We keep losing pick-and-place jobs because our air slides are too tall to fit between a conveyor and the tooling above it. I'd like you to design a flat, double-acting pneumatic slide table with 30 mm of stroke, for machine builders who feed and place small parts in dry indoor machines. Without fittings it has to stay under 24 mm high, 90 mm wide and 120 mm long when retracted, and under 450 g. We expect to build about 3,000 a year.

On 5 bar it should give 100 N of push and 75 N of pull before friction, and it must live with 7 bar. It carries up to 2 kg. Customers want 200 mm/s with the full 2 kg, and 500 mm/s with light tooling of 0.25 kg. With the table fully out, it has to take 55 N pressed down on its front end, and there should be no play you can feel. They must be able to shorten the stroke by up to 5 mm at either end with hand tools.

It has to drop onto existing machines. The base takes four M5 screws from below, or M4 bolts from above, on 68 mm across by 25 mm along. Tooling goes on top with four M4 screws, 20 mm across by 35 mm along, or on the front with two M4 screws 25 mm apart. The base and top patterns also need a hole and a slot for 4 mm pins. Air comes through M5 fittings, from one long side on some machines and from the rear on others. Customers add their own 4 mm round magnetic switches, which mustn't stick out above the slide.

---

**What the numbers ask for**

At 5 bar (0.5 MPa), 100 N needs 200 mm² of piston. A 16 mm bore gives 201 mm² and 100.5 N. A 12 mm bore gives only 57 N, and a 20 mm bore with 2 mm of wall above and 2.5 mm below is 24.5 mm high, over the limit. The 75 N pull leaves room for a rod of 8 mm at most; at 7.96 mm, 151 mm² remains, or 75.6 N. At 7 bar the forces are 141 N and 106 N.

The stops set the speed. I take the speed at the stop as 1.4 times the mean, and the moving parts as about 0.17 kg. Then 2 kg at 200 mm/s brings 2.17 × 0.28² / 2 = 0.085 J, and 0.25 kg at 500 mm/s brings 0.42 × 0.7² / 2 = 0.10 J. I design the stops for 0.11 J.

**Cylinder beside the guide**

A cylinder under the guide is the narrow layout. But the guide and table need 15.3 mm from the bar seats to the table top, and the cylinder housing is 20.5 mm high, so the stack comes to about 36 mm. Side by side, the slide is 21 mm high and 80 mm wide. The price is an offset of 28.5 mm between the rod's axis and the guide's.

**A guide that accepts an offset push**

A plain slide 53 mm long would lose about 2 × 0.2 × 28.5 / 53, a fifth of the push, and it needs running play. Recirculating balls need return channels, which 30 mm of stroke doesn't call for. I choose crossed rollers: two rows of eight, 3.5 mm in diameter, between a central rail and two bars. The rows move half the stroke, so a 37 mm row needs 52 mm of track; the bars are 53 mm long.

One bar lies against a milled shoulder. Four M3 set screws press the other inward, to a preload of 0.006 mm, or about 150 N a roller. With the table out, 55 N at its front acts 62.5 mm from the rows' middle, which is 3.4 N m. It adds about 50 N to the worst roller and takes as much from its opposite, so under this load alone all stay in contact.

Rail and bars are O1 tool steel, hardened through and ground. The rail lies in a seat 1 mm deep under the table and is held by two M4 screws.

**Stops inside the table**

Stops outside the body's ends would need brackets and length. Instead one block stands on the body inside a pocket in the table, and two M6 adjusters travel with the table and strike its two faces. They stand 12 mm out of each end of the table, which takes the lock nut and 5 mm of adjustment, with 2.5 mm to spare.

Each adjuster has a TPU pad, 4.8 mm across so that it passes the thread. At 600 N/mm, 0.11 J plus the 141 N push squeezes it by 0.9 mm, with 530 N. Coming in it gives 0.8 mm, and the end plate has 1 mm to spare.

The stops lie 49.5 mm from the rod, with the guide between them. Held on the stop at 7 bar, the table sees 141 × 49.5 = 7 N m of yaw; at the blow, 530 × 21 + 141 × 28.5 gives 15 N m. From this yaw an end roller bears about 380 N, which over 2.1 mm of contact is 1,950 MPa, below the 4,000 MPa usually allowed for hardened rolling contacts at rest. Friction under the rail's screws holds about 2 × 3,300 × 0.2 × 0.015 = 20 N m, and the seat's flanks catch the rail if it slips.

**Keeping the guide's errors off the rod**

A rod bolted rigidly to the end plate would force every alignment error into its seal. A spool on the rod's end lies in an open-sided slot in the plate instead, with 0.5 mm of room around its neck and 0.15 mm along the axis. The plate also has a tongue under the table, because the rod pushes 6.6 mm below the plate's two front screws and would tip it.

**Air from two sides, and switches**

Two M5 ports open on the long side. Two more on the rear face are plugged; one reaches the front chamber through a 3 mm passage along the body, closed in front by a pressed ball. A 1 mm orifice under each port limits the speed if someone leaves out the flow controls. I estimate 0.6 to 0.8 m/s, to be tested. That is still too fast for 2 kg, which would strike with at least 2.17 × 0.6² / 2 = 0.39 J, so the flow controls must be set.

A ring magnet sits between the piston's two sections. Two keyhole grooves in the housing's upper corners take the switches below its top. The slide has no wiring of its own; hoses and switch cables stay on the fixed body.

**Making 3,000 a year**

Body and table are 6063-T6 extrusions, milled and hard anodised. Their dies form the switch grooves, the air passage, the stop rib and the table's pads along the whole length. Die casting would need long cores for the grooves and risks pores in the bore. Milling removes the rib on both sides of the stop block and leaves 1.5 mm radii under its striking faces.

The end plate is milled from bar. Rod, glands, piston sections and spool are turned. The adjusters are cold headed with their sockets and then thread rolled; roller spacers and pads are moulded; the raceway end plates are stamped. Rollers, seals, retaining rings, magnet, wire inserts and screws are bought.

**Assembly and service**

Orifices and ball go in first, then the head cap, the piston with its rod, and the front gland. Retaining rings hold both closures, so seals can be changed. The guide is filled and preloaded before the table goes on, while every screw can be reached. Then come table, end plate, spool and adjusters. With the table in, two holes through it give access to the base bolts beneath.

**Check against the brief**

- Height, width and retracted length: met, at 21, 80 and 107 mm over the adjusters.
- Mass: just under 0.4 kg by estimate, so met; to be weighed.
- Stroke and adjustment: met, 30 mm and 5 mm at each end, set with a 3 mm key and an 8 mm spanner.
- Force at 5 bar: met before friction, 100.5 N and 75.6 N.
- 7 bar: met in the bore, where hoop stress at the thinnest wall, beside a switch groove, is about 0.7 × 8 / 1.6 = 3.5 MPa. Leakage is to be tested.
- Load and speed: met by energy, with 0.085 J at 2 kg and 0.10 J at 0.25 kg against 0.11 J, and limits of about 225 mm/s at 2 kg and 500 mm/s at 0.28 kg. Both energies rest on the assumed 1.4, so the speed at the stop must be measured before release. At the full blow, 2 kg of tooling also pitches the table by (530 - 141) × 2 / 2.17 = 359 N times the height of its centre above the stops. Tall tooling and pad life are to be tested, and so is whether the 1 mm orifices let the table reach 500 mm/s, which means about 0.7 m/s at the stop.
- 55 N at the front: met at full extension, the worst place, when pressed over the guide's centre line: 50 N of the 150 N preload. At the end plate's far corner, roll takes 55 × 36.5 / (16 × 6 × 0.71) = 29 N more, so met there too.
- Play: not shown for all loads together. Held on a stop at 5 bar, the yaw takes about 65 N off some end rollers; at 7 bar and with the 55 N as well, it is 65 × 7 / 5 + 50 = 141 N. A preload of 0.003 mm, or 75 N a roller, would let them lift. The 150 N covers that, and the table rolls more stiffly for it. But 2 kg centred over its screws takes 7 N more, and the far corner 29 N: at 177 N end rollers lift. The preload must rise, or the buyer must say which of these loads meet. The sums rest on an estimated roller stiffness, so whether the end rollers stay in contact at 7 bar must still be checked on built slides; feel is to be tested.
- Mounting patterns, pins, ports and room for the switches: met, at 68 × 25 mm below, 20 × 35 mm on top and 25 mm in front, with 4 mm holes and slots, M5 ports and 4.3 mm grooves. Sensing through the wall is to be tested.

**Weak spots that stay open**

- The front mounting hole runs through the stop block and leaves 4.5 mm behind the rear striking face. Taken alone, that wall sees 530 × 5 / (9.6 × 4.5² / 6) = 82 MPa at each full blow, without the notch at its root. Its fatigue must be worked out, and the block lengthened and the rear adjuster shortened if it falls short; it also needs a life test.
- Only 0.4 mm of metal lies above the end plate's screw counterbores. If it tears in milling, they must be open at the top.
- A tooling screw that enters the table by more than 7.7 mm hits a guide bar, so the instructions must limit its length.
- The guide has no wiper, so the slide is for clean places.
- Nothing holds the table once the air is off. Mounted upright, it could drop 2 kg by 30 mm onto a hand, so there it needs a pilot-operated check valve at the port of the chamber that carries the load. Slides ordered for upright mounting must come with an M5 one in the box, which isn't in the model yet, and the instructions with every slide must forbid upright use without it. The valve traps air, so before service the load must be propped, and only then the air vented by hand.

design.py (build123d, millimetres) builds the pieces and their assembly, and ends with product, the parts list, where each made piece names the folder of its shop programs. Its other words: bodies: what moves as one, the first standing still; joins: how the copies of a body hold; joints: a tree, each at 0 in the pose drawn; after: joints that move first; holds_by: the pair that keeps a setting, or hand, or load; flexible: thin and springy; stops: copies that meet at the end of a range; couples: gears, screws, belts and cables; order: each copy with the way it comes from, and how far; show: about six seconds of the product at work; stands: false if it is held, hung or bolted down; mounted: what a wall, door or bench holds; comes_out: pulls right out; carries: the load of its use; yearly: how many are made in a year; spec: the ratings, loads, sizes and flows of such a product; aside: pushed off its place meanwhile; drives: what moves each axis; tools: tool points with their payload; tolerances: datums, sizes and fits that matter, by piece. Part 1 of 2:

FILE: design.py
"""Drawn extended."""

from math import degrees, radians, sqrt, tan

from build123d import *


# Main sizes. x runs across from the stop side, y from the body's front face to its rear, z up from the base.
WIDTH, LENGTH, HEIGHT, STROKE = 80, 83, 21, 30
EDGE_R = 0.4  # corners of the extruded sections
LEAD_IN = 0.3  # chamfer on mouths and ends

# Screws: pitch, clearance hole, and (head diameter, head height, key) of ISO 4762
PITCH = {2: 0.4, 2.5: 0.45, 3: 0.5, 4: 0.7, 5: 0.8, 6: 1.0}
CLEARANCE = {2: 2.4, 2.5: 2.9, 3: 3.4, 4: 4.5}
CAP_HEAD = {2.5: (4.5, 2.5, 2), 3: (5.5, 3, 2.5), 4: (7, 4, 3)}

# Body section
FLANGE_H = 11
VERGE_W, VERGE_DROP = 1.7, 0.3  # a shallow step along the edge of the stop side
BORE_D, BORE_X, BORE_Z = 16, 56.5, 10.5
HOUSING_W, HOUSING_H = 28, 20.5
HOUSING_X0, HOUSING_X1 = BORE_X - HOUSING_W / 2, BORE_X + HOUSING_W / 2
SWITCH_D, SWITCH_SLOT, SWITCH_OFF, SWITCH_Z = 4.3, 3, 9.9, 16.9  # grooves for 4 mm round cylinder switches, 4.1 at the least once anodised
LIP_H, LIP_DROP = 19.2, 1.3
GUIDE_X = 28
BED_X0, BED_Z = 13.8, 5.4
BED_X1, BED_BEVEL = 41.6, 1.2  # a ridge along the housing: stock for the fixed bar's shoulder, and the wall of the inner rear port
LEDGE_Z, LEDGE_GAP = 7, 13.5
RELIEF, RELIEFS = 0.3, ((13, 23), (33, 51), (62, 70))  # shallow strips between the base's four pads

# Guide. The bar by the cylinder lies against a milled shoulder; set screws press the other one inward, and back it afterwards.
# At the stop's blow an end roller bears 380 N (1950 MPa), and 240 N (1550 MPa) while 0.7 MPa holds the table on the stop.
ROLLER_D, ROLLER_L, ROLLER_PITCH, ROLLERS = 3.5, 3.3, 4.5, 8
RAIL_W, RAIL_H, RAIL_L, RAIL_Z = 11, 8.8, 61, 6
ROW_Z, ROW_GAP = 9, 1  # the rows' height, and the gap between rail and bar
ROW_OFF = (RAIL_W + ROW_GAP) / 2
PRELOAD = 0.006  # 150 N a roller, which is 0.14 N m on each set screw
FLANK = (ROLLER_D - PRELOAD) / 2
VEE = FLANK * sqrt(2)  # from a row's centre line to the apex of its 90 degree groove
VEE_RELIEF_W = 1  # round root, in which the grinding wheel runs out
VEE_MOUTH_D = ROLLER_D + 1  # lead-in at both ends of each raceway
BAR_W, BAR_H, BAR_L, BAR_Y = 7.6, 7.6, 53, 29
BAR_OFF = ROW_OFF + ROW_GAP / 2 + BAR_W / 2
BAR_HOLE_X = -1.1  # the bar's holes stand back from its middle, 1.5 clear of the raceway
BAR_SCREW_D, BAR_SCREW_L, BAR_SCREW_PITCH = 2.5, 10, 17
BAR_NOTCH_W, BAR_NOTCH, BAR_NOTCH_R = 5, 2.6, 0.3  # the heads' seats, open to the bar's back
BAR_BACK_X, BAR_ROOM, BAR_FLOAT = GUIDE_X - BAR_OFF - BAR_W / 2, 0.4, (CLEARANCE[BAR_SCREW_D] - BAR_SCREW_D) / 2  # of the bar that is set
PRELOAD_SCREW_L, PRELOAD_SCREW_Z, PRELOAD_CBORE = 8, 8, 5.5  # M3, through the stop side
PRELOAD_YS = [BAR_Y + y for y in (-BAR_SCREW_PITCH, -7.5, 7.5, BAR_SCREW_PITCH)]  # the inner two flank the base hole
SEAT_Z, SEAT_L, SEAT_R = 5.7, 68, 8
SEAT_X0, SEAT_X1 = BAR_BACK_X - BAR_ROOM, GUIDE_X + BAR_OFF + BAR_W / 2
RAIL_START = 17.5  # from the table's front
STOPPER_T, STOPPER_H, STOPPER_R, STOPPER_INSET = 0.8, 6, 0.5, 0.2
STOPPER_SCREW_L, STOPPER_THREAD, STOPPER_DRILL = 4, 4, 5
RAIL_STOPPER_PITCH, RAIL_STOPPER_Z = 4.6, 5.4  # over the rail's underside
SPACER_L, SPACER_H, SPACER_T, SPACER_DIAMOND, SPACER_W = 37, 6.5, 0.8, 4.2, 2.8
WINDOW_L, WINDOW_H, WINDOW_MOUTH = ROLLER_D + 0.1, 4.8, ROLLER_D - 0.2  # each roller snaps in past two pairs of lips
WINDOW_LIP_AT, WINDOW_LIP_END = 1, 0.15  # where a lip's slope would meet the row's middle plane, and how far short it ends

# Stops
STOP_X, STOP_Z = 7, 16
BLOCK_W, BLOCK_H = 9.6, 19  # the stop block, under the table's cover
BLOCK_ROOT_R = 1.5  # under its striking faces, which take a blow at every stroke
ADJUSTER_D, ADJUSTER_L, ADJUSTER_OUT, ADJUSTER_CHAMFER = 6, 26.5, 12, 0.6  # its length is over the bumper
SOCKET_AF, SOCKET_DEPTH = 3, 3
# Polyurethane of 55 Shore D, 600 N/mm, as wide as will pass the M6 thread. The rated 0.11 J at 0.7 MPa squeezes it by 0.9 with 530 N
# going out, and by 0.8 coming in, where the end plate has 1 to spare; at rest it bears 8 MPa.
TIP_D, TIP_H, TIP_CHAMFER = 4.8, 3, 0.2
STEM_D, STEM_L, STEM_GRIP = 2.5, 3, 0.15  # the stem fills its hole to the floor, so steel backs the whole pad
STUD_L = ADJUSTER_L - TIP_H
ADJUSTMENT = 5  # by which each adjuster can shorten the stroke
NUT_AF, NUT_H = 8, 4.5

# Base holes: M5 from below, or M4 bolts from above
MOUNT_XS, MOUNT_YS = (STOP_X, 75), (29, 54)
MOUNT_CBORE_D = 8
MOUNT_D, MOUNT_THREAD = 5, 6.7
DOWEL_D, DOWEL_DEPTH, DOWEL_SLOT = 4, 4, 5  # locating hole and slot for ISO 2338 pins of 4 mm

# Cylinder; the closures are held by DIN 472 rings for a 17 mm bore
MOUTH_D = 17
CONE_ANGLE = 30
CONE_L = (MOUTH_D - BORE_D) / 2 / tan(radians(CONE_ANGLE))
RING_AT, RING_GROOVE_D, RING_GROOVE_W, RING_T = 2, 17.8, 1.1, 1
CLOSURE_AT = RING_AT + RING_GROOVE_W
FLANGE_D = 16.8  # of both closures and the seal support
ORING_ID, ORING_CORD, ORING_ROOT_D, ORING_GROOVE_W = 13.5, 1.5, 13.6, 2
SUPPORT_T, SUPPORT_BORE = 2.4, 8.4
COVER_D, COVER_L, COVER_FLANGE, COVER_GROOVE_AT, COVER_BORE = 15.9, 13, 3, 8, 8
ROD_SEAL_D, ROD_SEAL_L, ROD_SEAL_SEAT = 12, 3, 3.5
CAP_D, CAP_L, CAP_FLANGE, CAP_GROOVE_AT, CAP_SEAT_L, CAP_NOSE_D = 15.8, 11, 1.5, 3.2, 6.4, 14
CAP_HOLLOW_D, CAP_FLOOR, CAP_NOSE_CHAMFER = 10.5, 2, 0.7
COVER_CONE, CAP_CONE = ((FLANGE_D - d) / 2 / tan(radians(CONE_ANGLE)) for d in (COVER_D, CAP_D))
FRONT_MOUTH = CLOSURE_AT + SUPPORT_T + COVER_FLANGE
REAR_MOUTH = CLOSURE_AT + CAP_FLANGE

# Air ways: M5 x 0.8 ports, for stock fittings and plugs with a stud of 4 mm
PORT_D, PORT_Z, PORT_YS, PORT_CSK_D = 5, 6, (21, 71), 5.4
AXIAL_OFF, AXIAL_Z = 11.7, 5  # the rear ports and the passage lie 1 low, for a whole 8 mm seal face and 1.5 of wall to the ring's groove
PORT_THREAD, PORT_DRILL = 5, 6.5
ORIFICE_D, ORIFICE_L, ORIFICE_BORE, ORIFICE_GRIP = 4, 2.5, 1, 0.05
ORIFICE_NOSE_D, ORIFICE_TAPER = 3.7, 0.8  # lead-in for the press
ORIFICE_SEAT = PORT_DRILL + ORIFICE_L
CROSS_D, PASSAGE_D = 3.5, 3
AXIAL_XS = (BORE_X - AXIAL_OFF, BORE_X + AXIAL_OFF)
CROSS_ENDS = (AXIAL_XS[0], BORE_X)  # where the points of the two cross drillings stop
BALL_D, BALL_SEAT_D, BALL_SEAT = 4, 3.97, 3.7  # the reamed seat cleans up all round, wherever the extruded passage strays
BALL_CSK_D = 4.4
PLUG_HEAD_D, PLUG_HEAD_H, PLUG_L, GASKET_T = 7, 2, 4, 0.5

# Table, measured from its front end
TABLE_W, TABLE_Z, TABLE_GAP = 42, 13.8, 1
TABLE_Y = -TABLE_GAP - STROKE
DECK_Z, PAD_GAP, TABLE_CHAMFER = 20.6, 11.4, 0.6
SKIRT_W, SKIRT_Z = 13, 12
POCKET_W, POCKET_END, POCKET_Z = 10.4, 7, 19.4
ACCESS_D = 9.5
WORK_AT, WORK_PITCH, WORK_ROWS, WORK_CSK_D = 14, 35, 20, 5.6
INSERT_D, INSERT_L, INSERT_SUNK = 4.9, 6, 0.5  # M4 wire inserts, which hold by their own spring in DIN 8140 tapped holes
RAIL_SCREWS_AT, RAIL_CBORE_D, RAIL_CBORE, RAIL_SCREW_L = (30, 60), 8.2, 4, 8
TONGUE_SCREW_AT, TONGUE_CBORE_D, TONGUE_CBORE, TONGUE_SCREW_L = 6, 6.2, 3.3, 10
RAIL_SEAT_PLAY = 0.05  # 0.01 to 0.09 over a lot, with the seat milled to 0.03 and the rail ground to 0.01 either way
RAIL_SEAT_W, RAIL_SEAT_Z = RAIL_W + RAIL_SEAT_PLAY, RAIL_Z + RAIL_H  # 1 deep and uncoated: it lines the rail up, and backs its screws against the stop's yaw
PLATE_SCREW_PITCH, PLATE_SCREW_Z = 21, 17.1
PLATE_SCREW_L, PLATE_SCREW_THREAD, PLATE_SCREW_DRILL = 12, 7, 8.5

# End plate
PLATE_T, PLATE_X0, PLATE_X1, PLATE_Z0, PLATE_Z1 = 10, 13, 64.5, 0.5, 20.5
PLATE_STEP, PLATE_STEP_X, PLATE_STEP_RUN, PLATE_CHAMFER, PLATE_EDGE = 1, 41.5, 1.5, 2, 0.5
PLATE_CBORE_D, PLATE_CBORE = 6, 3.5  # for ISO 4762 M3: the head has more room than the shank has in its hole
TOOLING_XS, TOOLING_Z = (18, 43), 8.5
RECESS_X, RECESS_W, RECESS_DEPTH, FORK_W = 56, 15, 4.5, 11
TONGUE_W, TONGUE_L, TONGUE_CHAMFER = 10.8, 12, 0.5

# Floating bushing and rod
BUSH_D, BUSH_FRONT, BUSH_REAR = 14, 3.4, 1.8
BUSH_NECK_D, BUSH_PLAY = 10, 0.15  # it floats in the fork, so the guide can't load the rod seal
FORK_BAND, BUSH_NECK_BAND = 0.05, 0.03  # plus or minus, on the fork's thickness and the neck's length
BUSH_NECK = PLATE_T - RECESS_DEPTH + BUSH_PLAY
BUSH_L = BUSH_FRONT + BUSH_NECK + BUSH_REAR
BUSH_CSK_D, BUSH_SCREW_L = 9, 16  # seat for an ISO 10642 M4 head
ROD_D, ROD_L, ROD_CHAMFER = 7.96, 49, 0.5  # 8 mm rod, less its running clearance
ROD_FLATS, ROD_FLAT_L, ROD_TURN = 7, 4, 45
ROD_THREAD, ROD_DRILL, ROD_CSK_D = 7.5, 10, 4.6
ROD_RELIEF_D, ROD_RELIEF_W = 7.5, 1.1
COLLAR_D, COLLAR_L, COLLAR_STEP_D, COLLAR_STEP_L = 11, 2.5, 9, 1.3
SPIGOT_D, SPIGOT_SEAT_D, SPIGOT_SEAT_L, SPIGOT_L, SPIGOT_RELIEF_D, SPIGOT_RELIEF_W = 5, 4.96, 4.5, 15, 3.8, 2
PISTON_D, PISTON_L, PISTON_ROOT_D, PISTON_GROOVE_W = 15.9, 7, 11, 2.65
PIN_HOLE_D, PIN_HOLE_PITCH, PIN_HOLE_DEPTH = 2, 9, 1.5  # for a face spanner
MAGNET_D, MAGNET_BORE, MAGNET_L = 15, 8, 4
HOLDER_FLANGE, HOLDER_L, HOLDER_HUB_D = 3, 7.1, 7.9
ROD_BUMPER_D, ROD_BUMPER_L, ROD_BUMPER_PLAY = 14, 3, 0.2

# Places that follow from these
BUSH_Y = TABLE_Y + BUSH_PLAY / 2 - BUSH_NECK - BUSH_FRONT
ROD_Y = BUSH_Y + BUSH_L
HOLDER_Y = ROD_Y + ROD_L + COLLAR_L
PISTON_Y = HOLDER_Y + HOLDER_L
COVER_Y = CLOSURE_AT + SUPPORT_T
RAIL_Y = TABLE_Y + RAIL_START + RAIL_L / 2
ROW_Y = BAR_Y - STROKE / 4
STOP_REACH = ADJUSTER_L - ADJUSTER_OUT
BLOCK_Y0, BLOCK_Y1 = STOP_REACH - TABLE_GAP, TABLE_Y + LENGTH - STOP_REACH
MOUNT_HOLES = [(x, y) for x in MOUNT_XS for y in MOUNT_YS]
BAR_HOLE_YS = (-BAR_SCREW_PITCH, 0, BAR_SCREW_PITCH)
BAR_SCREWS = [(GUIDE_X + side * (BAR_OFF - BAR_HOLE_X), BAR_Y + y) for side in (-1, 1) for y in BAR_HOLE_YS]
RAIL_HOLE_YS = [at - RAIL_START - RAIL_L / 2 for at in RAIL_SCREWS_AT]
RAIL_STOPPER_XS = (-RAIL_STOPPER_PITCH / 2, RAIL_STOPPER_PITCH / 2)
WORK_HOLES = [(GUIDE_X + side * WORK_ROWS / 2, WORK_AT + k * WORK_PITCH) for k in (0, 1) for side in (-1, 1)]
ACCESS_HOLES = [(STOP_X, y + TABLE_GAP) for y in MOUNT_YS]
PLATE_SCREW_XS = (GUIDE_X - PLATE_SCREW_PITCH / 2, GUIDE_X + PLATE_SCREW_PITCH / 2)
ROLLER_YS = [(k - (ROLLERS - 1) / 2) * ROLLER_PITCH for k in range(ROLLERS)]
WINDOW_PLACES = [Location((0, y, 0), (0, 0, 180 * (k % 2))) for k, y in enumerate(ROLLER_YS)]
ROLLER_PLACES = [(side, Location((GUIDE_X + side * ROW_OFF, ROW_Y + y, ROW_Z), (0, 45 * (-1) ** k, 0))) for side in (-1, 1) for k, y in enumerate(ROLLER_YS)]

ON_BASE = (Align.CENTER, Align.CENTER, Align.MIN)
UNDER_TOP = (Align.CENTER, Align.CENTER, Align.MAX)
DRILL_POINT = tan(radians(31)) / 2  # height of a 118 degree point, in diameters


def across(y):
    """The x-z plane at y; its normal points to the front."""
    return Plane.XZ.offset(-y)


def facing(at, way):
    """A hole's mouth at a point, looking out along a way."""
    return Plane(origin=at, z_dir=way).location


def core_d(d):
    """Tap drill of a coarse thread."""
    return d - PITCH[d]


def hole_tool(*steps, point=False, mouth=None):
    """What a stepped hole takes away below z = 0: steps are (diameter, depth); mouth is a 90 degree countersink."""
    first, last = steps[0], steps[-1]
    corners = [(0, 0), (mouth / 2, 0), (first[0] / 2, (first[0] - mouth) / 2)] if mouth else [(0, 0), (first[0] / 2, 0)]
    for (d, depth), following in zip(steps, [*steps[1:], None]):
        corners += [(d / 2, -depth)] + ([(following[0] / 2, -depth)] if following else [])
    corners.append((0, -last[1] - point * DRILL_POINT * last[0]))
    with BuildPart(mode=Mode.PRIVATE) as tool:
        with BuildSketch(Plane.XZ):
            Polygon(*corners, align=None)
        revolve(axis=Axis.Z)
    return tool.part


def tapped(d, thread, drill, mouth=None):
    """A blind tapped hole, with the tap drill running on below the thread."""
    return hole_tool((d, thread), (core_d(d), drill), point=True, mouth=mouth)


def body_section(stock=0):
    """The body's extruded outline, with the stop rib, the bed's ledges and the switch grooves; stock lies under the pads."""
    rib0, rib1 = STOP_X - BLOCK_W / 2, STOP_X + BLOCK_W / 2
    ledge0, ledge1 = GUIDE_X - LEDGE_GAP / 2, GUIDE_X + LEDGE_GAP / 2
    lip, land = SWITCH_OFF + SWITCH_SLOT / 2, SWITCH_OFF - SWITCH_SLOT / 2
    base = [p for a, b in RELIEFS for p in ((a - RELIEF - stock, -stock), (a + RELIEF, RELIEF), (b - RELIEF, RELIEF), (b + RELIEF + stock, -stock))]
    with BuildSketch(mode=Mode.PRIVATE) as section:
        Polygon((0, -stock), *base, (WIDTH, -stock), (WIDTH, FLANGE_H), (HOUSING_X1, FLANGE_H), (HOUSING_X1, LIP_H - LIP_DROP),
                (BORE_X + lip, LIP_H), (BORE_X + lip, SWITCH_Z), (BORE_X + land, SWITCH_Z), (BORE_X + land, HOUSING_H),
                (BORE_X - land, HOUSING_H), (BORE_X - land, SWITCH_Z), (BORE_X - lip, SWITCH_Z), (BORE_X - lip, LIP_H),
                (HOUSING_X0, LIP_H - LIP_DROP), (HOUSING_X0, FLANGE_H), (BED_X1, FLANGE_H), (BED_X1, LEDGE_Z + BED_BEVEL),
                (BED_X1 - BED_BEVEL, LEDGE_Z), (ledge1, LEDGE_Z), (ledge1, BED_Z), (ledge0, BED_Z), (ledge0, LEDGE_Z),
                (BED_X0, LEDGE_Z), (BED_X0, FLANGE_H), (rib1, FLANGE_H), (rib1, BLOCK_H), (rib0, BLOCK_H), (rib0, FLANGE_H),
                (VERGE_W + VERGE_DROP, FLANGE_H), (VERGE_W, FLANGE_H - VERGE_DROP), (0, FLANGE_H - VERGE_DROP), align=None)
        corners = [v for v in section.vertices() if v.Y > SWITCH_Z + EDGE_R or v.Y > LEDGE_Z + EDGE_R and v.X in (0, BED_X0, HOUSING_X1, WIDTH)]
        fillet(corners, EDGE_R)
        with Locations((BORE_X - SWITCH_OFF, SWITCH_Z), (BORE_X + SWITCH_OFF, SWITCH_Z)):
            Circle(SWITCH_D / 2, mode=Mode.SUBTRACT)
    return section.sketch


def make_body():
    with BuildPart() as body:
        with BuildSketch(across(LENGTH)):
            add(body_section())
            with Locations((BORE_X, BORE_Z)):
                Circle(BORE_D / 2, mode=Mode.SUBTRACT)
            with Locations((AXIAL_XS[0], AXIAL_Z)):
                Circle(PASSAGE_D / 2, mode=Mode.SUBTRACT)
        extrude(amount=LENGTH)

        # The rib is milled away on both sides of the stop block, which keeps round roots
        with BuildSketch(Plane.YZ.offset(STOP_X - BLOCK_W / 2)) as gaps:
            for y0, y1 in ((0, BLOCK_Y0), (BLOCK_Y1, LENGTH)):
                with Locations((y0, FLANGE_H)):
                    Rectangle(y1 - y0, HEIGHT, align=Align.MIN)
            fillet(gaps.vertices().group_by(Axis.Y)[0].sort_by(Axis.X)[1:3], BLOCK_ROOT_R)
        extrude(amount=BLOCK_W, mode=Mode.SUBTRACT)

        # Seats of the guide bars, with the cutter's run-outs
        with BuildSketch(Plane.XY.offset(SEAT_Z)) as seat:
            with Locations((SEAT_X0, 0)):
                Rectangle(SEAT_X1 - SEAT_X0, SEAT_L, align=Align.MIN)
            fillet(seat.vertices().group_by(Axis.Y)[-1], SEAT_R)
        extrude(amount=FLANGE_H, mode=Mode.SUBTRACT)
        with Locations(*[(x, y, SEAT_Z) for x, y in BAR_SCREWS]):
            Cylinder(BAR_SCREW_D / 2, SEAT_Z, align=UNDER_TOP, mode=Mode.SUBTRACT)  # tapped
        with Locations(*[facing((0, y, PRELOAD_SCREW_Z), (-1, 0, 0)) for y in PRELOAD_YS]):
            add(hole_tool((CLEARANCE[3], PRELOAD_CBORE), (3, BAR_BACK_X)), mode=Mode.SUBTRACT)  # M3

        # Base holes, and the locating hole and slot underneath
        with Locations(*[(x, y, HEIGHT) for x, y in MOUNT_HOLES]):
            add(hole_tool((MOUNT_CBORE_D, HEIGHT - MOUNT_THREAD), (MOUNT_D, HEIGHT)), mode=Mode.SUBTRACT)
        with BuildSketch():
            with Locations((GUIDE_X, MOUNT_YS[0])):
                Circle(DOWEL_D / 2)
            with Locations((GUIDE_X, MOUNT_YS[1])):
                SlotOverall(DOWEL_SLOT, DOWEL_D, rotation=90)
        extrude(amount=DOWEL_DEPTH, mode=Mode.SUBTRACT)

        # Both mouths of the bore: ring groove, and a cone that leads the seals in and seats the closure
        for y, way, depth in ((0, -1, FRONT_MOUTH), (LENGTH, 1, REAR_MOUTH)):
            with Locations(facing((BORE_X, y, BORE_Z), (0, way, 0))):
                add(hole_tool((MOUTH_D, RING_AT), (RING_GROOVE_D, CLOSURE_AT), (MOUTH_D, depth), mouth=MOUTH_D + 2 * LEAD_IN), mode=Mode.SUBTRACT)
                with Locations((0, 0, -depth)):
                    Cone(BORE_D / 2, MOUTH_D / 2, CONE_L, align=UNDER_TOP, mode=Mode.SUBTRACT)

        # Ports with their orifice seats. The front cross drilling runs on through the bore into the lengthwise passage
        port = ((PORT_D, PORT_THREAD), (core_d(PORT_D), PORT_DRILL), (ORIFICE_D, ORIFICE_SEAT))
        for y, end in zip(PORT_YS, CROSS_ENDS):
            with Locations(facing((WIDTH, y, PORT_Z), (1, 0, 0))):
                add(hole_tool(*port, (CROSS_D, WIDTH - end - DRILL_POINT * CROSS_D), point=True, mouth=PORT_CSK_D), mode=Mode.SUBTRACT)
        with Locations(facing((AXIAL_XS[0], LENGTH, AXIAL_Z), (0, 1, 0))):
            add(hole_tool(*port), mode=Mode.SUBTRACT)
        with Locations(facing((AXIAL_XS[1], LENGTH, AXIAL_Z), (0, 1, 0))):
            add(hole_tool(*port, (PASSAGE_D, LENGTH - PORT_YS[1]), point=True), mode=Mode.SUBTRACT)
        with Locations(facing((AXIAL_XS[0], 0, AXIAL_Z), (0, -1, 0))):
            add(hole_tool((BALL_SEAT_D, BALL_SEAT), mouth=BALL_CSK_D), mode=Mode.SUBTRACT)
    return body.part


def table_section(stock=0):
    """The table's extruded outline: stop cover, two pads and the strip between them; stock lies on the pads."""
    top, slope = HEIGHT + stock, HEIGHT + stock - DECK_Z
    gap0, gap1 = GUIDE_X - PAD_GAP / 2, GUIDE_X + PAD_GAP / 2
    with BuildSketch(mode=Mode.PRIVATE) as section:
        Polygon((0, SKIRT_Z), (SKIRT_W, SKIRT_Z), (SKIRT_W, TABLE_Z), (TABLE_W, TABLE_Z), (TABLE_W, HEIGHT - TABLE_CHAMFER),
                (TABLE_W - TABLE_CHAMFER - stock, top), (gap1 + slope, top), (gap1, DECK_Z), (gap0, DECK_Z), (gap0 - slope, top),
                (SKIRT_W + slope, top), (SKIRT_W, DECK_Z), (0, DECK_Z), align=None)
        fillet([v for v in section.vertices() if v.X == 0 or v.X == TABLE_W and v.Y == TABLE_Z], EDGE_R)
    return section.sketch


def make_table():
    with BuildPart() as table:
        with BuildSketch(across(LENGTH)):
            add(table_section())
        extrude(amount=LENGTH)

        # Underneath: the pocket over the stop block, and the seat that locates the rail and takes the tongue
        with BuildSketch(Plane.XY.offset(POCKET_Z)):
            with Locations((STOP_X, LENGTH / 2)):
                SlotOverall(LENGTH - 2 * POCKET_END, POCKET_W, rotation=90)
        extrude(amount=-HEIGHT, mode=Mode.SUBTRACT)
        with Locations((GUIDE_X, LENGTH / 2, RAIL_SEAT_Z)):
            Box(RAIL_SEAT_W, LENGTH, HEIGHT, align=UNDER_TOP, mode=Mode.SUBTRACT)

        # From above: access holes, screw seats, work threads, locating hole and slot
        with Locations(*[(x, y, DECK_Z) for x, y in ACCESS_HOLES]):
            Hole(ACCESS_D / 2, HEIGHT)
        with Locations(*[(GUIDE_X, y, DECK_Z) for y in RAIL_SCREWS_AT]):
            CounterBoreHole(CLEARANCE[4] / 2, RAIL_CBORE_D / 2, RAIL_CBORE, HEIGHT)
        with Locations((GUIDE_X, TONGUE_SCREW_AT, DECK_Z)):
            CounterBoreHole(CLEARANCE[3] / 2, TONGUE_CBORE_D / 2, TONGUE_CBORE, HEIGHT)
        with Locations(*[(x, y, HEIGHT) for x, y in WORK_HOLES]):
            CounterSinkHole(INSERT_D / 2, WORK_CSK_D / 2, HEIGHT, 90)
        with BuildSketch(Plane.XY.offset(DECK_Z)):
            with Locations((GUIDE_X, WORK_AT)):
                Circle(DOWEL_D / 2)
            with Locations((GUIDE_X, WORK_AT + WORK_PITCH)):
                SlotOverall(DOWEL_SLOT, DOWEL_D, rotation=90)
        extrude(amount=-DOWEL_DEPTH, mode=Mode.SUBTRACT)

        # In the ends: adjuster threads, and the end plate's screws
        with Locations(facing((STOP_X, 0, STOP_Z), (0, -1, 0)), facing((STOP_X, LENGTH, STOP_Z), (0, 1, 0))):
            add(hole_tool((ADJUSTER_D, POCKET_END + POCKET_W / 2)), mode=Mode.SUBTRACT)
        with Locations(*[facing((x, 0, PLATE_SCREW_Z), (0, -1, 0)) for x in PLATE_SCREW_XS]):
            add(tapped(3, PLATE_SCREW_THREAD, PLATE_SCREW_DRILL), mode=Mode.SUBTRACT)
    return table.part


def plate_outline():
    """The end plate as seen from the front, counter-clockwise."""
    low = PLATE_Z1 - PLATE_STEP
    return [(PLATE_X0, PLATE_Z0), (PLATE_X1, PLATE_Z0), (PLATE_X1, low - PLATE_CHAMFER), (PLATE_X1 - PLATE_CHAMFER, low),
            (PLATE_STEP_X + PLATE_STEP_RUN, low), (PLATE_STEP_X, PLATE_Z1), (PLATE_X0 + PLATE_EDGE, PLATE_Z1), (PLATE_X0, PLATE_Z1 - PLATE_EDGE)]


def make_end_plate():
    """Its inner face lies at y = 0."""
    with BuildPart() as plate:
        with BuildSketch(across(0)):
            Polygon(*plate_outline(), align=None)
        extrude(amount=PLATE_T)

        # The tongue reaches under the table, into the rail's seat
        with Locations((GUIDE_X, TONGUE_L / 2, RAIL_Z)):
            Box(TONGUE_W, TONGUE_L, RAIL_H, align=ON_BASE)
        chamfer(plate.edges().group_by(Axis.Y)[-1], TONGUE_CHAMFER)
        with Locations((GUIDE_X, TONGUE_SCREW_AT, RAIL_SEAT_Z)):
            Hole(3 / 2, HEIGHT)  # M3

        # Stepped fork for the floating bushing, open to the side
        for x, width, depth in ((RECESS_X, RECESS_W, RECESS_DEPTH), (BORE_X, FORK_W, PLATE_T)):
            with BuildSketch(across(-PLATE_T)):
                SlotCenterPoint((PLATE_X1, BORE_Z), (x, BORE_Z), width)
            extrude(amount=-depth, mode=Mode.SUBTRACT)

        with Locations(*[facing((x, -PLATE_T, PLATE_SCREW_Z), (0, -1, 0)) for x in PLATE_SCREW_XS]):
            add(hole_tool((PLATE_CBORE_D, PLATE_CBORE), (CLEARANCE[3], PLATE_T)), mode=Mode.SUBTRACT)
        with Locations(*[facing((x, -PLATE_T, TOOLING_Z), (0, -1, 0)) for x in TOOLING_XS]):
            add(hole_tool((4, PLATE_T), mouth=4 + 2 * LEAD_IN), mode=Mode.SUBTRACT)  # M4 for tooling
    return plate.part


def raceway(row_x, z, way):
    """Section of a 90 degree groove whose apex points along x (way = 1) or against it, with its round root."""
    root = VEE_RELIEF_W / 2
    upper, lower = ((row_x + way * (VEE - root), z + side * root) for side in (1, -1))
    with BuildSketch(mode=Mode.PRIVATE) as groove:
        with BuildLine():
            Polyline(upper, (row_x, z + VEE), (row_x, z - VEE), lower)
            ThreePointArc(lower, (row_x + way * VEE, z), upper)
        make_face()
    return groove.sketch


def raceway_mouths(row_xs, z, length):
    """The cones that lead the rollers in at both ends."""
    with BuildPart(mode=Mode.PRIVATE) as mouths:
        with Locations(*[facing((x, end * length / 2, z), (0, end, 0)) for end in (-1, 1) for x in row_xs]):
            Cone(ROW_GAP / 4, VEE_MOUTH_D / 2, VEE_MOUTH_D / 2 - ROW_GAP / 4, align=UNDER_TOP)
    return mouths.part


def bar_notch():
    """What the seat of one screw head takes away under z = 0; it runs out toward -x."""
    with BuildPart(mode=Mode.PRIVATE) as notch:
        with BuildSketch():
            SlotCenterPoint((-BAR_W / 2, 0), (0, 0), BAR_NOTCH_W)
        extrude(amount=-BAR_NOTCH)
        fillet(notch.edges().group_by(Axis.Z)[0], BAR_NOTCH_R)
    return notch.part


def make_guide_bar():
    """It stands on z = 0, with its groove toward +x."""
    row_x, row_z = (BAR_W + ROW_GAP) / 2, ROW_Z - SEAT_Z
    with BuildPart() as bar:
        with BuildSketch(across(BAR_L / 2)):
            Rectangle(BAR_W, BAR_H, align=(Align.CENTER, Align.MIN))
            add(raceway(row_x, row_z, -1), mode=Mode.SUBTRACT)
        extrude(amount=BAR_L)
        add(raceway_mouths([row_x], row_z, BAR_L), mode=Mode.SUBTRACT)
        with Locations(*[(BAR_HOLE_X, y, BAR_H) for y in BAR_HOLE_YS]):
            add(bar_notch(), mode=Mode.SUBTRACT)
            Hole(CLEARANCE[BAR_SCREW_D] / 2, BAR_H)
        with Locations(*[facing((BAR_HOLE_X, end * BAR_L / 2, BAR_H / 2), (0, end, 0)) for end in (-1, 1)]):
            add(tapped(2, STOPPER_THREAD, STOPPER_DRILL), mode=Mode.SUBTRACT)
    return bar.part


def make_rail():
    with BuildPart() as rail:
        with BuildSketch(across(RAIL_L / 2)) as section:
            Rectangle(RAIL_W, RAIL_H, align=(Align.CENTER, Align.MIN))
            chamfer(section.vertices().group_by(Axis.Y)[-1], LEAD_IN)
            for side in (-1, 1):
                add(raceway(side * ROW_OFF, ROW_Z - RAIL_Z, -side), mode=Mode.SUBTRACT)
        extrude(amount=RAIL_L)
        add(raceway_mouths([-ROW_OFF, ROW_OFF], ROW_Z - RAIL_Z, RAIL_L), mode=Mode.SUBTRACT)
        with Locations(*[(0, y, RAIL_H) for y in RAIL_HOLE_YS]):
            Hole(4 / 2, RAIL_H)  # M4
        with Locations(*[facing((x, end * RAIL_L / 2, RAIL_STOPPER_Z), (0, end, 0)) for end in (-1, 1) for x in RAIL_STOPPER_XS]):
            add(tapped(2, STOPPER_THREAD, STOPPER_DRILL), mode=Mode.SUBTRACT)
    return rail.part


def stopper(width, hole_xs):
    """A plate that closes the end of a bar or rail of that width."""
    with BuildPart() as plate:
        with BuildSketch():
            RectangleRounded(width - 2 * STOPPER_INSET, STOPPER_H, STOPPER_R)
            with Locations(*[(x, 0) for x in hole_xs]):
                Circle(CLEARANCE[2] / 2, mode=Mode.SUBTRACT)
        extrude(amount=STOPPER_T)
    return plate.part


def make_bar_stopper():
    return stopper(BAR_W, [BAR_HOLE_X])


def make_rail_stopper():
    return stopper(RAIL_W, RAIL_STOPPER_XS)


def roller_window():
    """The room for a roller that leans toward +x. Its lips slope with the roller: one pair low on one side, one pair high on the other."""
    low, high = (WINDOW_LIP_AT - WINDOW_H, -WINDOW_H), (WINDOW_LIP_AT - WINDOW_LIP_END, -WINDOW_LIP_END)
    lip = [low, (WINDOW_H, low[1]), (WINDOW_H, high[1]), high]
    with BuildPart(mode=Mode.PRIVATE) as window:
        with BuildSketch(across(WINDOW_L / 2)):
            Rectangle(2 * SPACER_W, WINDOW_H)
            for turn in (0, 180):
                Polygon(*lip, align=None, rotation=turn, mode=Mode.SUBTRACT)
        extrude(amount=WINDOW_L)
        Box(2 * SPACER_W, WINDOW_MOUTH, WINDOW_H)
    return window.part


def make_roller_spacer():
    """A strip that runs in the gap between rail and bar; its webs fill the grooves, keep the rollers apart and hold them at their angles."""
    with BuildPart() as spacer:
        with BuildSketch(across(SPACER_L / 2)):
            RegularPolygon(SPACER_DIAMOND / 2, 4)
            Rectangle(SPACER_W, SPACER_H, mode=Mode.INTERSECT)
            Rectangle(SPACER_T, SPACER_H)
        extrude(amount=SPACER_L)
        with Locations(*WINDOW_PLACES):
            add(roller_window(), mode=Mode.SUBTRACT)
    return spacer.part


def make_adjuster():
    """An M6 stud; its socket end lies at z = 0."""
    with BuildPart() as stud:
        Cylinder(ADJUSTER_D / 2, STUD_L, align=ON_BASE)
        chamfer(stud.edges().filter_by(GeomType.CIRCLE), ADJUSTER_CHAMFER)
        with BuildSketch():
            RegularPolygon(SOCKET_AF / 2, 6, major_radius=False)
        extrude(amount=SOCKET_DEPTH, mode=Mode.SUBTRACT)
        with Locations((0, 0, STUD_L)):
            add(hole_tool((STEM_D, STEM_L), mouth=STEM_D + 2 * LEAD_IN), mode=Mode.SUBTRACT)  # takes the bumper's stem
    return stud.part


def make_adjuster_bumper():
    """A pad on a plain stem, whose root fills the chamfer of the stud's hole; the stem is drawn free."""
    stem, root = (STEM_D + STEM_GRIP) / 2, STEM_D / 2 + LEAD_IN
    with BuildPart() as bumper:
        with BuildSketch(Plane.XZ):
            Polygon((0, -STEM_L), (stem - TIP_CHAMFER, -STEM_L), (stem, TIP_CHAMFER - STEM_L), (stem, stem - root), (root, 0),
                    (TIP_D / 2, 0), (TIP_D / 2, TIP_H), (0, TIP_H), align=None)
        revolve(axis=Axis.Z)
        chamfer(bumper.edges().sort_by(Axis.Z)[-1], TIP_CHAMFER)
    return bumper.part


NUT_CORNERS = NUT_AF * 2 / sqrt(3)
NUT_BEVEL = (NUT_CORNERS - NUT_AF) / 2 * tan(radians(30))


def make_lock_nut():
    with BuildPart() as nut:
        with BuildSketch():
            RegularPolygon(NUT_AF / 2, 6, major_radius=False)
        extrude(amount=NUT_H)
        with BuildSketch(Plane.XZ):
            Polygon((0, 0), (NUT_AF / 2, 0), (NUT_CORNERS - NUT_AF / 2, 2 * NUT_BEVEL), (NUT_CORNERS - NUT_AF / 2, NUT_H - 2 * NUT_BEVEL),
                    (NUT_AF / 2, NUT_H), (0, NUT_H), align=None)
        revolve(axis=Axis.Z, mode=Mode.INTERSECT)
        Hole(ADJUSTER_D / 2)
    return nut.part


def make_rod():
    """Its outer end lies at z = 0."""
    shoulder = ROD_L + COLLAR_L
    with BuildPart() as rod:
        Cylinder(ROD_D / 2, ROD_L - ROD_RELIEF_W, align=ON_BASE)
        chamfer(rod.edges().sort_by(Axis.Z)[0], ROD_CHAMFER)
        with Locations((0, 0, ROD_L)):
            Cylinder(ROD_RELIEF_D / 2, ROD_RELIEF_W, align=UNDER_TOP)
            Cylinder(COLLAR_D / 2, COLLAR_L - COLLAR_STEP_L, align=ON_BASE)
        with Locations((0, 0, shoulder)):
            Cylinder(COLLAR_STEP_D / 2, COLLAR_STEP_L, align=UNDER_TOP)
            Cylinder(SPIGOT_SEAT_D / 2, SPIGOT_SEAT_L, align=ON_BASE)
            Cylinder(SPIGOT_RELIEF_D / 2, SPIGOT_L, align=ON_BASE)
        with Locations((0, 0, shoulder + SPIGOT_L)):
            Cylinder(SPIGOT_D / 2, SPIGOT_L - SPIGOT_SEAT_L - SPIGOT_RELIEF_W, align=UNDER_TOP)  # M5
        chamfer(rod.edges().sort_by(Axis.Z)[-1], ROD_CHAMFER)
        with Locations(facing((0, 0, 0), (0, 0, -1))):
            add(tapped(4, ROD_THREAD, ROD_DRILL, ROD_CSK_D), mode=Mode.SUBTRACT)
        with Locations((ROD_FLATS, 0), (-ROD_FLATS, 0)):
            Box(ROD_FLATS, ROD_D, ROD_FLAT_L, align=ON_BASE, mode=Mode.SUBTRACT)
    return rod.part


def make_magnet_holder():
    with BuildPart() as holder:
        Cylinder(PISTON_D / 2, HOLDER_FLANGE, align=ON_BASE)
        Cylinder(HOLDER_HUB_D / 2, HOLDER_L, align=ON_BASE)
        rims = holder.edges().filter_by(GeomType.CIRCLE).sort_by(Axis.Z)
        chamfer([rims[0], rims[-1]], LEAD_IN)
        with Locations(facing((0, 0, 0), (0, 0, -1))):
            add(hole_tool((SPIGOT_D, HOLDER_L), mouth=SPIGOT_D + 2 * LEAD_IN), mode=Mode.SUBTRACT)
    return holder.part


def make_piston():
    with BuildPart() as piston:
        Cylinder(PISTON_D / 2, PISTON_L, align=ON_BASE)
        chamfer(piston.edges().filter_by(GeomType.CIRCLE), LEAD_IN)
        with BuildSketch(Plane.XZ):
            with Locations((PISTON_ROOT_D / 2, PISTON_L / 2)):
                Rectangle(PISTON_D, PISTON_GROOVE_W, align=(Align.MIN, Align.CENTER))
        revolve(axis=Axis.Z, mode=Mode.SUBTRACT)
        Hole(SPIGOT_D / 2)  # M5, locked and sealed with thread locker
        with Locations((-PIN_HOLE_PITCH / 2, 0, PISTON_L), (PIN_HOLE_PITCH / 2, 0, PISTON_L)):
            add(hole_tool((PIN_HOLE_D, PIN_HOLE_DEPTH), point=True), mode=Mode.SUBTRACT)
    return piston.part


def make_rod_bumper():
    """A ring round the rod's collar; its lip is trapped between collar and magnet holder. It strikes with its face at z = 0."""
    with BuildPart() as bumper:
        Cylinder(ROD_BUMPER_D / 2, ROD_BUMPER_L, align=ON_BASE)
        with Locations(facing((0, 0, 0), (0, 0, -1))):
            CounterBoreHole((COLLAR_STEP_D + ROD_BUMPER_PLAY) / 2, (COLLAR_D + ROD_BUMPER_PLAY) / 2, ROD_BUMPER_L - COLLAR_STEP_L, ROD_BUMPER_L)
    return bumper.part


def make_rod_cover():
    """Its outer face lies at z = 0."""
    with BuildPart() as cover:
        with BuildSketch(Plane.XZ):
            Polygon((0, 0), (FLANGE_D / 2, 0), (FLANGE_D / 2, COVER_FLANGE), (COVER_D / 2, COVER_FLANGE + COVER_CONE),
                    (COVER_D / 2, COVER_L), (0, COVER_L), align=None)
            with Locations((ORING_ROOT_D / 2, COVER_GROOVE_AT)):
                Rectangle(COVER_D, ORING_GROOVE_W, align=Align.MIN, mode=Mode.SUBTRACT)
        revolve(axis=Axis.Z)
        rims = cover.edges().filter_by(GeomType.CIRCLE).sort_by(Axis.Z)
        chamfer([rims[0], rims[-1]], LEAD_IN)
        with Locations(facing((0, 0, 0), (0, 0, -1))):
            add(hole_tool((ROD_SEAL_D, ROD_SEAL_SEAT), (COVER_BORE, COVER_L), mouth=ROD_SEAL_D + 2 * LEAD_IN), mode=Mode.SUBTRACT)
        with Locations((0, 0, COVER_L)):
            add(hole_tool((COVER_BORE, 1), mouth=COVER_BORE + 2 * LEAD_IN), mode=Mode.SUBTRACT)
    return cover.part


def make_seal_support():
    with BuildPart() as support:
        Cylinder(FLANGE_D / 2, SUPPORT_T, align=ON_BASE)
        chamfer(support.edges().sort_by(Axis.Z)[-1], LEAD_IN)
        Hole(SUPPORT_BORE / 2)
    return support.part


def make_head_cap():
    """A cup, closed toward the piston; air passes round its nose. Its outer face lies at z = 0."""
    with BuildPart() as cap:
        with BuildSketch(Plane.XZ):
            Polygon((0, 0), (FLANGE_D / 2, 0), (FLANGE_D / 2, CAP_FLANGE), (CAP_D / 2, CAP_FLANGE + CAP_CONE), (CAP_D / 2, CAP_SEAT_L - LEAD_IN),
                    (CAP_D / 2 - LEAD_IN, CAP_SEAT_L), (CAP_NOSE_D / 2, CAP_SEAT_L), (CAP_NOSE_D / 2, CAP_L), (0, CAP_L), align=None)
            with Locations((ORING_ROOT_D / 2, CAP_GROOVE_AT)):
                Rectangle(CAP_D, ORING_GROOVE_W, align=Align.MIN, mode=Mode.SUBTRACT)
        revolve(axis=Axis.Z)
        chamfer(cap.edges().sort_by(Axis.Z)[-1], CAP_NOSE_CHAMFER)
        with Locations(facing((0, 0, 0), (0, 0, -1))):
            add(hole_tool((CAP_HOLLOW_D, CAP_L - CAP_FLOOR)), mode=Mode.SUBTRACT)
    return cap.part


def make_floating_bushing():
    """Its front face lies at z = 0."""
    with BuildPart() as bushing:
        Cylinder(BUSH_D / 2, BUSH_L, align=ON_BASE)
        with BuildSketch(Plane.XZ):
            with Locations((BUSH_NECK_D / 2, BUSH_FRONT)):
                Rectangle(BUSH_D, BUSH_NECK, align=Align.MIN)
        revolve(axis=Axis.Z, mode=Mode.SUBTRACT)
        chamfer(bushing.edges().filter_by(GeomType.CIRCLE).group_by(SortBy.RADIUS)[-1], LEAD_IN)
        with Locations(facing((0, 0, 0), (0, 0, -1))):
            CounterSinkHole(CLEARANCE[4] / 2, BUSH_CSK_D / 2, BUSH_L, 90)
    return bushing.part


def make_orifice():
    with BuildPart() as orifice:
        Cylinder((ORIFICE_D + ORIFICE_GRIP) / 2, ORIFICE_L - ORIFICE_TAPER, align=ON_BASE)
        with Locations((0, 0, ORIFICE_L)):
            Cone((ORIFICE_D + ORIFICE_GRIP) / 2, ORIFICE_NOSE_D / 2, ORIFICE_TAPER, align=UNDER_TOP)
        Hole(ORIFICE_BORE / 2)
    return orifice.part


# Bought parts


def make_cap_screw(d, length):
    """ISO 4762."""
    head_d, head_h, key = CAP_HEAD[d]
    with BuildPart() as screw:
        Cylinder(head_d / 2, head_h, align=ON_BASE)
        Cylinder(d / 2, length, align=UNDER_TOP)
        rims = screw.edges().filter_by(GeomType.CIRCLE).sort_by(Axis.Z)
        chamfer([rims[0], rims[-1]], d / 10)
        with BuildSketch(Plane.XY.offset(head_h)):
            RegularPolygon(key / 2, 6, major_radius=False)
        extrude(amount=-0.55 * head_h, mode=Mode.SUBTRACT)
    return screw.part


def make_preload_screw():
    """ISO 4026 M3; its socket end lies at z = 0."""
    key, socket = 1.5, 2
    with BuildPart() as screw:
        Cylinder(3 / 2, PRELOAD_SCREW_L, align=UNDER_TOP)
        chamfer(screw.edges().sort_by(Axis.Z)[0], 0.36)
        with BuildSketch():
            RegularPolygon(key / 2, 6, major_radius=False)
        extrude(amount=-socket, mode=Mode.SUBTRACT)
    return screw.part


def make_bushing_screw():
    """ISO 10642 M4."""
    head_d, key = 8.96, 2.5
    with BuildPart() as screw:
        Cone(4 / 2, head_d / 2, (head_d - 4) / 2, align=UNDER_TOP)
        Cylinder(4 / 2, BUSH_SCREW_L, align=UNDER_TOP)
        chamfer(screw.edges().sort_by(Axis.Z)[0], 0.4)
        with BuildSketch():
            RegularPolygon(key / 2, 6, major_radius=False)
        extrude(amount=-1.7, mode=Mode.SUBTRACT)
    return screw.part


def make_stopper_screw():
    """ISO 7045 M2."""
    head_d, head_h = 4, 1.6
    with BuildPart() as screw:
        Cylinder(head_d / 2, head_h, align=ON_BASE)
        fillet(screw.edges().sort_by(Axis.Z)[-1], 0.9)
        Cylinder(2 / 2, STOPPER_SCREW_L, align=UNDER_TOP)
        with BuildSketch(Plane.XY.offset(head_h)):
            Rectangle(2, 0.5)
            Rectangle(0.5, 2)
        extrude(amount=-0.9, mode=Mode.SUBTRACT)
    return screw.part


def make_port_plug():
    with BuildPart() as plug:
        Cylinder(PLUG_HEAD_D / 2, PLUG_HEAD_H, align=ON_BASE)
        Cylinder(PORT_D / 2, PLUG_L, align=UNDER_TOP)
        rims = plug.edges().filter_by(GeomType.CIRCLE).sort_by(Axis.Z)
        chamfer([rims[0], rims[-1]], LEAD_IN)
        with BuildSketch(Plane.XY.offset(PLUG_HEAD_H)):
            RegularPolygon(2.5 / 2, 6, major_radius=False)
        extrude(amount=-PLUG_HEAD_H, mode=Mode.SUBTRACT)
    return plug.part


def make_ring(outer, bore, length):
    """Gasket, magnet or thread insert."""
    with BuildPart() as ring:
        Cylinder(outer / 2, length, align=ON_BASE)
        Hole(bore / 2)
    return ring.part


def make_roller():
    with BuildPart() as roller:
        Cylinder(ROLLER_D / 2, ROLLER_L)
        chamfer(roller.edges().filter_by(GeomType.CIRCLE), 0.15)
    return roller.part


def make_ball():
    with BuildPart() as ball:
        Sphere(BALL_D / 2)
    return ball.part


def make_o_ring():
    with BuildPart() as ring:
        Torus((ORING_ID + ORING_CORD) / 2, ORING_CORD / 2)
    return ring.part


def make_piston_seal():
    """Drawn free: the bore squeezes it by an eighth."""
    depth, width = 2.85, 2
    with BuildPart() as seal:
        with BuildSketch(Plane.XZ):
            with Locations(((PISTON_ROOT_D + depth) / 2, 0)):
                SlotOverall(depth, width)
        revolve(axis=Axis.Z)
    return seal.part


def make_rod_seal():
    """A U-ring, drawn free; its heel lies at z = 0 and its lips face the pressure."""
    inner, outer, flare, lip, heel = COVER_BORE / 2, ROD_SEAL_D / 2, 0.2, 0.7, 1.3
    with BuildPart() as seal:
        with BuildSketch(Plane.XZ):
            Polygon((inner, 0), (outer, 0), (outer + flare, ROD_SEAL_L), (outer + flare - lip, ROD_SEAL_L), (outer - lip, heel),
                    (inner + lip, heel), (inner - flare + lip, ROD_SEAL_L), (inner - flare, ROD_SEAL_L), align=None)
        revolve(axis=Axis.Z)
    return seal.part


def make_retaining_ring():
    """DIN 472, 17 x 1, as it sits in its groove; the lugs point to +y."""
    back, throat, lug_d, eye_d, lug_angle = 2.1, 1.2, 3.8, 1.7, 38
    with BuildPart() as ring:
        with BuildSketch():
            Circle(RING_GROOVE_D / 2)
            with Locations((0, (back - throat) / 2)):
                Circle((RING_GROOVE_D - back - throat) / 2, mode=Mode.SUBTRACT)
            reach = RING_GROOVE_D * tan(radians(lug_angle))
            Polygon((0, 0), (reach, RING_GROOVE_D), (-reach, RING_GROOVE_D), align=None, mode=Mode.SUBTRACT)
            with PolarLocations((MOUTH_D - lug_d) / 2 + 0.2, 2, 90 - lug_angle, 2 * lug_angle, endpoint=True):
                Circle(lug_d / 2)
                Circle(eye_d / 2, mode=Mode.SUBTRACT)
        extrude(amount=RING_T)
    return ring.part


def rearward(x, y, z, turn=0):
    """A place whose z axis points to the rear."""
    return Location((x, y, z), (-90, 0, 0)) * Rot(0, 0, turn)


def forward(x, y, z, turn=0):
    """A place whose z axis points to the front."""
    return Location((x, y, z), (90, 0, 0)) * Rot(0, 0, turn)


def in_bore(y, turn=0):
    return rearward(BORE_X, y, BORE_Z, turn)

if __name__ == "__main__":
    bar, bar_stopper, rail_stopper, spacer, roller = make_guide_bar(), make_bar_stopper(), make_rail_stopper(), make_roller_spacer(), make_roller()
    adjuster, tip, nut, orifice = make_adjuster(), make_adjuster_bumper(), make_lock_nut(), make_orifice()
    plate_screw, rail_screw, stopper_screw = make_cap_screw(3, PLATE_SCREW_L), make_cap_screw(4, RAIL_SCREW_L), make_stopper_screw()
    guide_screw, preload_screw = make_cap_screw(BAR_SCREW_D, BAR_SCREW_L), make_preload_screw()
    o_ring, retaining_ring, plug = make_o_ring(), make_retaining_ring(), make_port_plug()
    gasket, insert = make_ring(PLUG_HEAD_D, PORT_D, GASKET_T), make_ring(INSERT_D, 4, INSERT_L)

    bar_ends = [end(GUIDE_X + side * BAR_OFF, BAR_Y + way * BAR_L / 2, SEAT_Z + BAR_H / 2, turn)
                for end, way in ((forward, -1), (rearward, 1)) for side, turn in ((-1, 0), (1, 180))]
    rail_ends = [end(GUIDE_X, RAIL_Y + way * RAIL_L / 2, RAIL_Z + RAIL_STOPPER_Z) for end, way in ((forward, -1), (rearward, 1))]
    table_ends = [rearward(STOP_X, TABLE_Y, STOP_Z), forward(STOP_X, TABLE_Y + LENGTH, STOP_Z)]
    rows = [Pos(GUIDE_X + side * ROW_OFF, ROW_Y, ROW_Z) for side in (-1, 1)]
    ports = [Location((WIDTH, y, PORT_Z), (0, -90, 0)) for y in PORT_YS] + [forward(x, LENGTH, AXIAL_Z) for x in AXIAL_XS]
    ball_y = BALL_SEAT - sqrt(BALL_D**2 - PASSAGE_D**2) / 2

    assembly = Compound(children=[
        Location() * make_body(),  # Body-1
        *[port * Pos(0, 0, PORT_DRILL) * orifice for port in ports],  # Orifice
        forward(AXIAL_XS[0], ball_y, AXIAL_Z) * make_ball(),  # Passage ball-1
        *[rearward(x, LENGTH, AXIAL_Z) * gasket for x in AXIAL_XS],  # Plug gasket
        *[rearward(x, LENGTH + GASKET_T, AXIAL_Z) * plug for x in AXIAL_XS],  # Port plug
        forward(BORE_X, LENGTH - CLOSURE_AT, BORE_Z) * make_head_cap(),  # Head cap-1
        in_bore(COVER_Y) * make_rod_cover(),  # Rod cover-1
        in_bore(COVER_Y) * make_rod_seal(),  # Rod seal-1
        in_bore(CLOSURE_AT) * make_seal_support(),  # Seal support-1
        in_bore(COVER_Y + COVER_GROOVE_AT + ORING_GROOVE_W / 2) * o_ring,  # O-ring-1
        in_bore(LENGTH - CLOSURE_AT - CAP_GROOVE_AT - ORING_GROOVE_W / 2) * o_ring,  # O-ring-2
        forward(BORE_X, CLOSURE_AT, BORE_Z) * retaining_ring,  # Retaining ring-1
        in_bore(LENGTH - CLOSURE_AT, 180) * retaining_ring,  # Retaining ring-2
        Location((GUIDE_X - BAR_OFF, BAR_Y, SEAT_Z)) * bar,  # Guide bar-1
        Location((GUIDE_X + BAR_OFF, BAR_Y, SEAT_Z), (0, 0, 180)) * bar,  # Guide bar-2
        *[Pos(x, y, SEAT_Z + BAR_H - BAR_NOTCH) * guide_screw for x, y in BAR_SCREWS],  # Guide screw
        *[Location((BAR_BACK_X - PRELOAD_SCREW_L, y, PRELOAD_SCREW_Z), (0, -90, 0)) * preload_screw for y in PRELOAD_YS],  # Preload screw
        *[end * bar_stopper for end in bar_ends],  # Bar stopper
        *[end * Pos(BAR_HOLE_X, 0, STOPPER_T) * stopper_screw for end in bar_ends],  # Stopper screw
        *[row * spacer for row in rows],  # Roller spacer
        *[place * roller for side, place in ROLLER_PLACES],  # Roller
        Pos(GUIDE_X, RAIL_Y, RAIL_Z) * make_rail(),  # Rail-1
        *[end * rail_stopper for end in rail_ends],  # Rail stopper
        *[end * Pos(x, 0, STOPPER_T) * stopper_screw for end in rail_ends for x in RAIL_STOPPER_XS],  # Stopper screw
        Pos(0, TABLE_Y, 0) * make_table(),  # Table-1
        *[Pos(x, TABLE_Y + y, HEIGHT - INSERT_SUNK - INSERT_L) * insert for x, y in WORK_HOLES],  # Thread insert
        *[Pos(GUIDE_X, TABLE_Y + y, DECK_Z - RAIL_CBORE) * rail_screw for y in RAIL_SCREWS_AT],  # Rail screw
        Pos(0, TABLE_Y, 0) * make_end_plate(),  # End plate-1
        *[forward(x, TABLE_Y - PLATE_T + PLATE_CBORE, PLATE_SCREW_Z) * plate_screw for x in PLATE_SCREW_XS],  # Plate screw
        Pos(GUIDE_X, TABLE_Y + TONGUE_SCREW_AT, DECK_Z - TONGUE_CBORE) * make_cap_screw(3, TONGUE_SCREW_L),  # Tongue screw-1
        *[end * Pos(0, 0, -ADJUSTER_OUT) * adjuster for end in table_ends],  # Adjuster
        *[end * Pos(0, 0, STUD_L - ADJUSTER_OUT) * tip for end in table_ends],  # Adjuster bumper
        *[end * Pos(0, 0, -NUT_H) * nut for end in table_ends],  # Lock nut
        in_bore(ROD_Y, ROD_TURN) * make_rod(),  # Rod-1
        in_bore(HOLDER_Y - ROD_BUMPER_L) * make_rod_bumper(),  # Rod bumper-1
        in_bore(HOLDER_Y) * make_magnet_holder(),  # Magnet holder-1
        in_bore(HOLDER_Y + HOLDER_FLANGE) * make_ring(MAGNET_D, MAGNET_BORE, MAGNET_L),  # Magnet-1
        in_bore(PISTON_Y) * make_piston(),  # Piston-1
        in_bore(PISTON_Y + PISTON_L / 2) * make_piston_seal(),  # Piston seal-1
        in_bore(BUSH_Y) * make_floating_bushing(),  # Floating bushing-1
        forward(BORE_X, BUSH_Y, BORE_Z) * make_bushing_screw(),  # Bushing screw-1
    ])


def copies(name, first, last):
    return [f"{name}-{k}" for k in range(first, last + 1)]


def thread(male, d, start, end, pitch=None):
    return {"male": male, "d": d, "pitch": pitch or PITCH[d], "from": start, "to": end}


def put(names, way, travel):
    return {"put": [names] if isinstance(names, str) else names, "from": way, "travel": travel}


UP, FRONT, REAR, SIDE, STOP_SIDE = [0, 0, 1], [0, -1, 0], [0, 1, 0], [1, 0, 0], [-1, 0, 0]
ANODISED, NICKEL = "#dcdde0 anodised aluminium", "nickel"
LEFT_ROLLERS, RIGHT_ROLLERS = copies("Roller", 1, ROLLERS), copies("Roller", ROLLERS + 1, 2 * ROLLERS)
PRELOAD_SCREWS = copies("Preload screw", 1, len(PRELOAD_YS))
STOP_ENDS = [(1, "front", TABLE_Y, REAR), (2, "rear", TABLE_Y + LENGTH, FRONT)]
ADJUSTING_TURN, ADJUSTER_OFF_TURN, NUT_OFF_TURN = (360 * travel / PITCH[ADJUSTER_D] for travel in (ADJUSTMENT, ADJUSTER_L, ADJUSTER_OUT + 1))
LOCKED_IN = {
    "Rod-1": ["Piston-1", "Bushing screw-1"],
    "Table-1": copies("Plate screw", 1, 2),
    "End plate-1": ["Tongue screw-1"],
    "Body-1": copies("Guide screw", 1, 6) + PRELOAD_SCREWS,
    "Rail-1": copies("Rail screw", 1, 2) + copies("Stopper screw", 5, 8),
    "Guide bar-1": ["Stopper screw-1", "Stopper screw-3"],
    "Guide bar-2": ["Stopper screw-2", "Stopper screw-4"],
}
ROLLING = {"friction": True, "planet": True}

product = {
    "name": "Low-profile pneumatic slide table, 16 mm bore, 30 mm stroke",
    "yearly": 3000,
    "pieces": {
        "Body": {"folder": "body", "material": "aluminium 6063-T6", "finish": ANODISED},
        "Table": {"folder": "table", "material": "aluminium 6063-T6", "finish": ANODISED,
                  "threads": [thread(False, ADJUSTER_D, [STOP_X, 0, STOP_Z], [STOP_X, POCKET_END, STOP_Z]),
                              thread(False, ADJUSTER_D, [STOP_X, LENGTH, STOP_Z], [STOP_X, LENGTH - POCKET_END, STOP_Z])]},
        "End plate": {"folder": "end_plate", "material": "aluminium 6063-T6", "finish": ANODISED},
        "Rail": {"folder": "rail", "material": "tool steel O1", "finish": "steel"},
        "Guide bar": {"folder": "guide_bar", "material": "tool steel O1", "finish": "steel"},
        "Roller spacer": {"folder": "roller_spacer", "material": "acetal (POM)", "finish": "white plastic"},
        "Bar stopper": {"folder": "bar_stopper", "material": "stainless steel 304", "finish": "stainless steel"},
        "Rail stopper": {"folder": "rail_stopper", "material": "stainless steel 304", "finish": "stainless steel"},
        "Adjuster": {"folder": "adjuster", "material": "bolt steel 23MnB4", "finish": NICKEL,
                     "threads": [thread(True, ADJUSTER_D, [0, 0, 0], [0, 0, STUD_L])]},
        "Lock nut": {"folder": "lock_nut", "material": "free-cutting steel 11SMnPb30", "finish": NICKEL,
                     "threads": [thread(False, ADJUSTER_D, [0, 0, 0], [0, 0, NUT_H])]},
        "Adjuster bumper": {"folder": "adjuster_bumper", "material": "TPU", "finish": "#d8c48a plastic"},
        "Rod": {"folder": "rod", "material": "stainless steel 303", "finish": "polished stainless steel",
                "threads": [thread(True, SPIGOT_D, [0, 0, ROD_L + COLLAR_L + SPIGOT_SEAT_L + SPIGOT_RELIEF_W], [0, 0, ROD_L + COLLAR_L + SPIGOT_L])]},
        "Magnet holder": {"folder": "magnet_holder", "material": "aluminium 6061-T6", "finish": "aluminium"},
        "Piston": {"folder": "piston", "material": "aluminium 6061-T6", "finish": "aluminium",
                   "threads": [thread(False, SPIGOT_D, [0, 0, 0], [0, 0, PISTON_L])]},
        "Rod bumper": {"folder": "rod_bumper", "material": "TPU", "finish": "#d8c48a plastic"},
        "Rod cover": {"folder": "rod_cover", "material": "aluminium 6061-T6", "finish": ANODISED},
        "Seal support": {"folder": "seal_support", "material": "brass C360", "finish": NICKEL},
        "Head cap": {"folder": "head_cap", "material": "acetal (POM)", "finish": "black plastic"},
        "Floating bushing": {"folder": "floating_bushing", "material": "stainless steel 303", "finish": "stainless steel"},
        "Orifice": {"folder": "orifice", "material": "brass C360", "finish": NICKEL},
        "Roller": {"bought": "cylindrical bearing roller 3.5 x 3.3, hardened and ground, all of one 0.001 grade", "material": "bearing steel 100Cr6", "finish": "steel", "grams": 0.25},
        "Magnet": {"bought": "bonded NdFeB ring magnet 15 x 8 x 4", "material": "bonded NdFeB magnet", "finish": "dark grey plastic", "grams": 3},
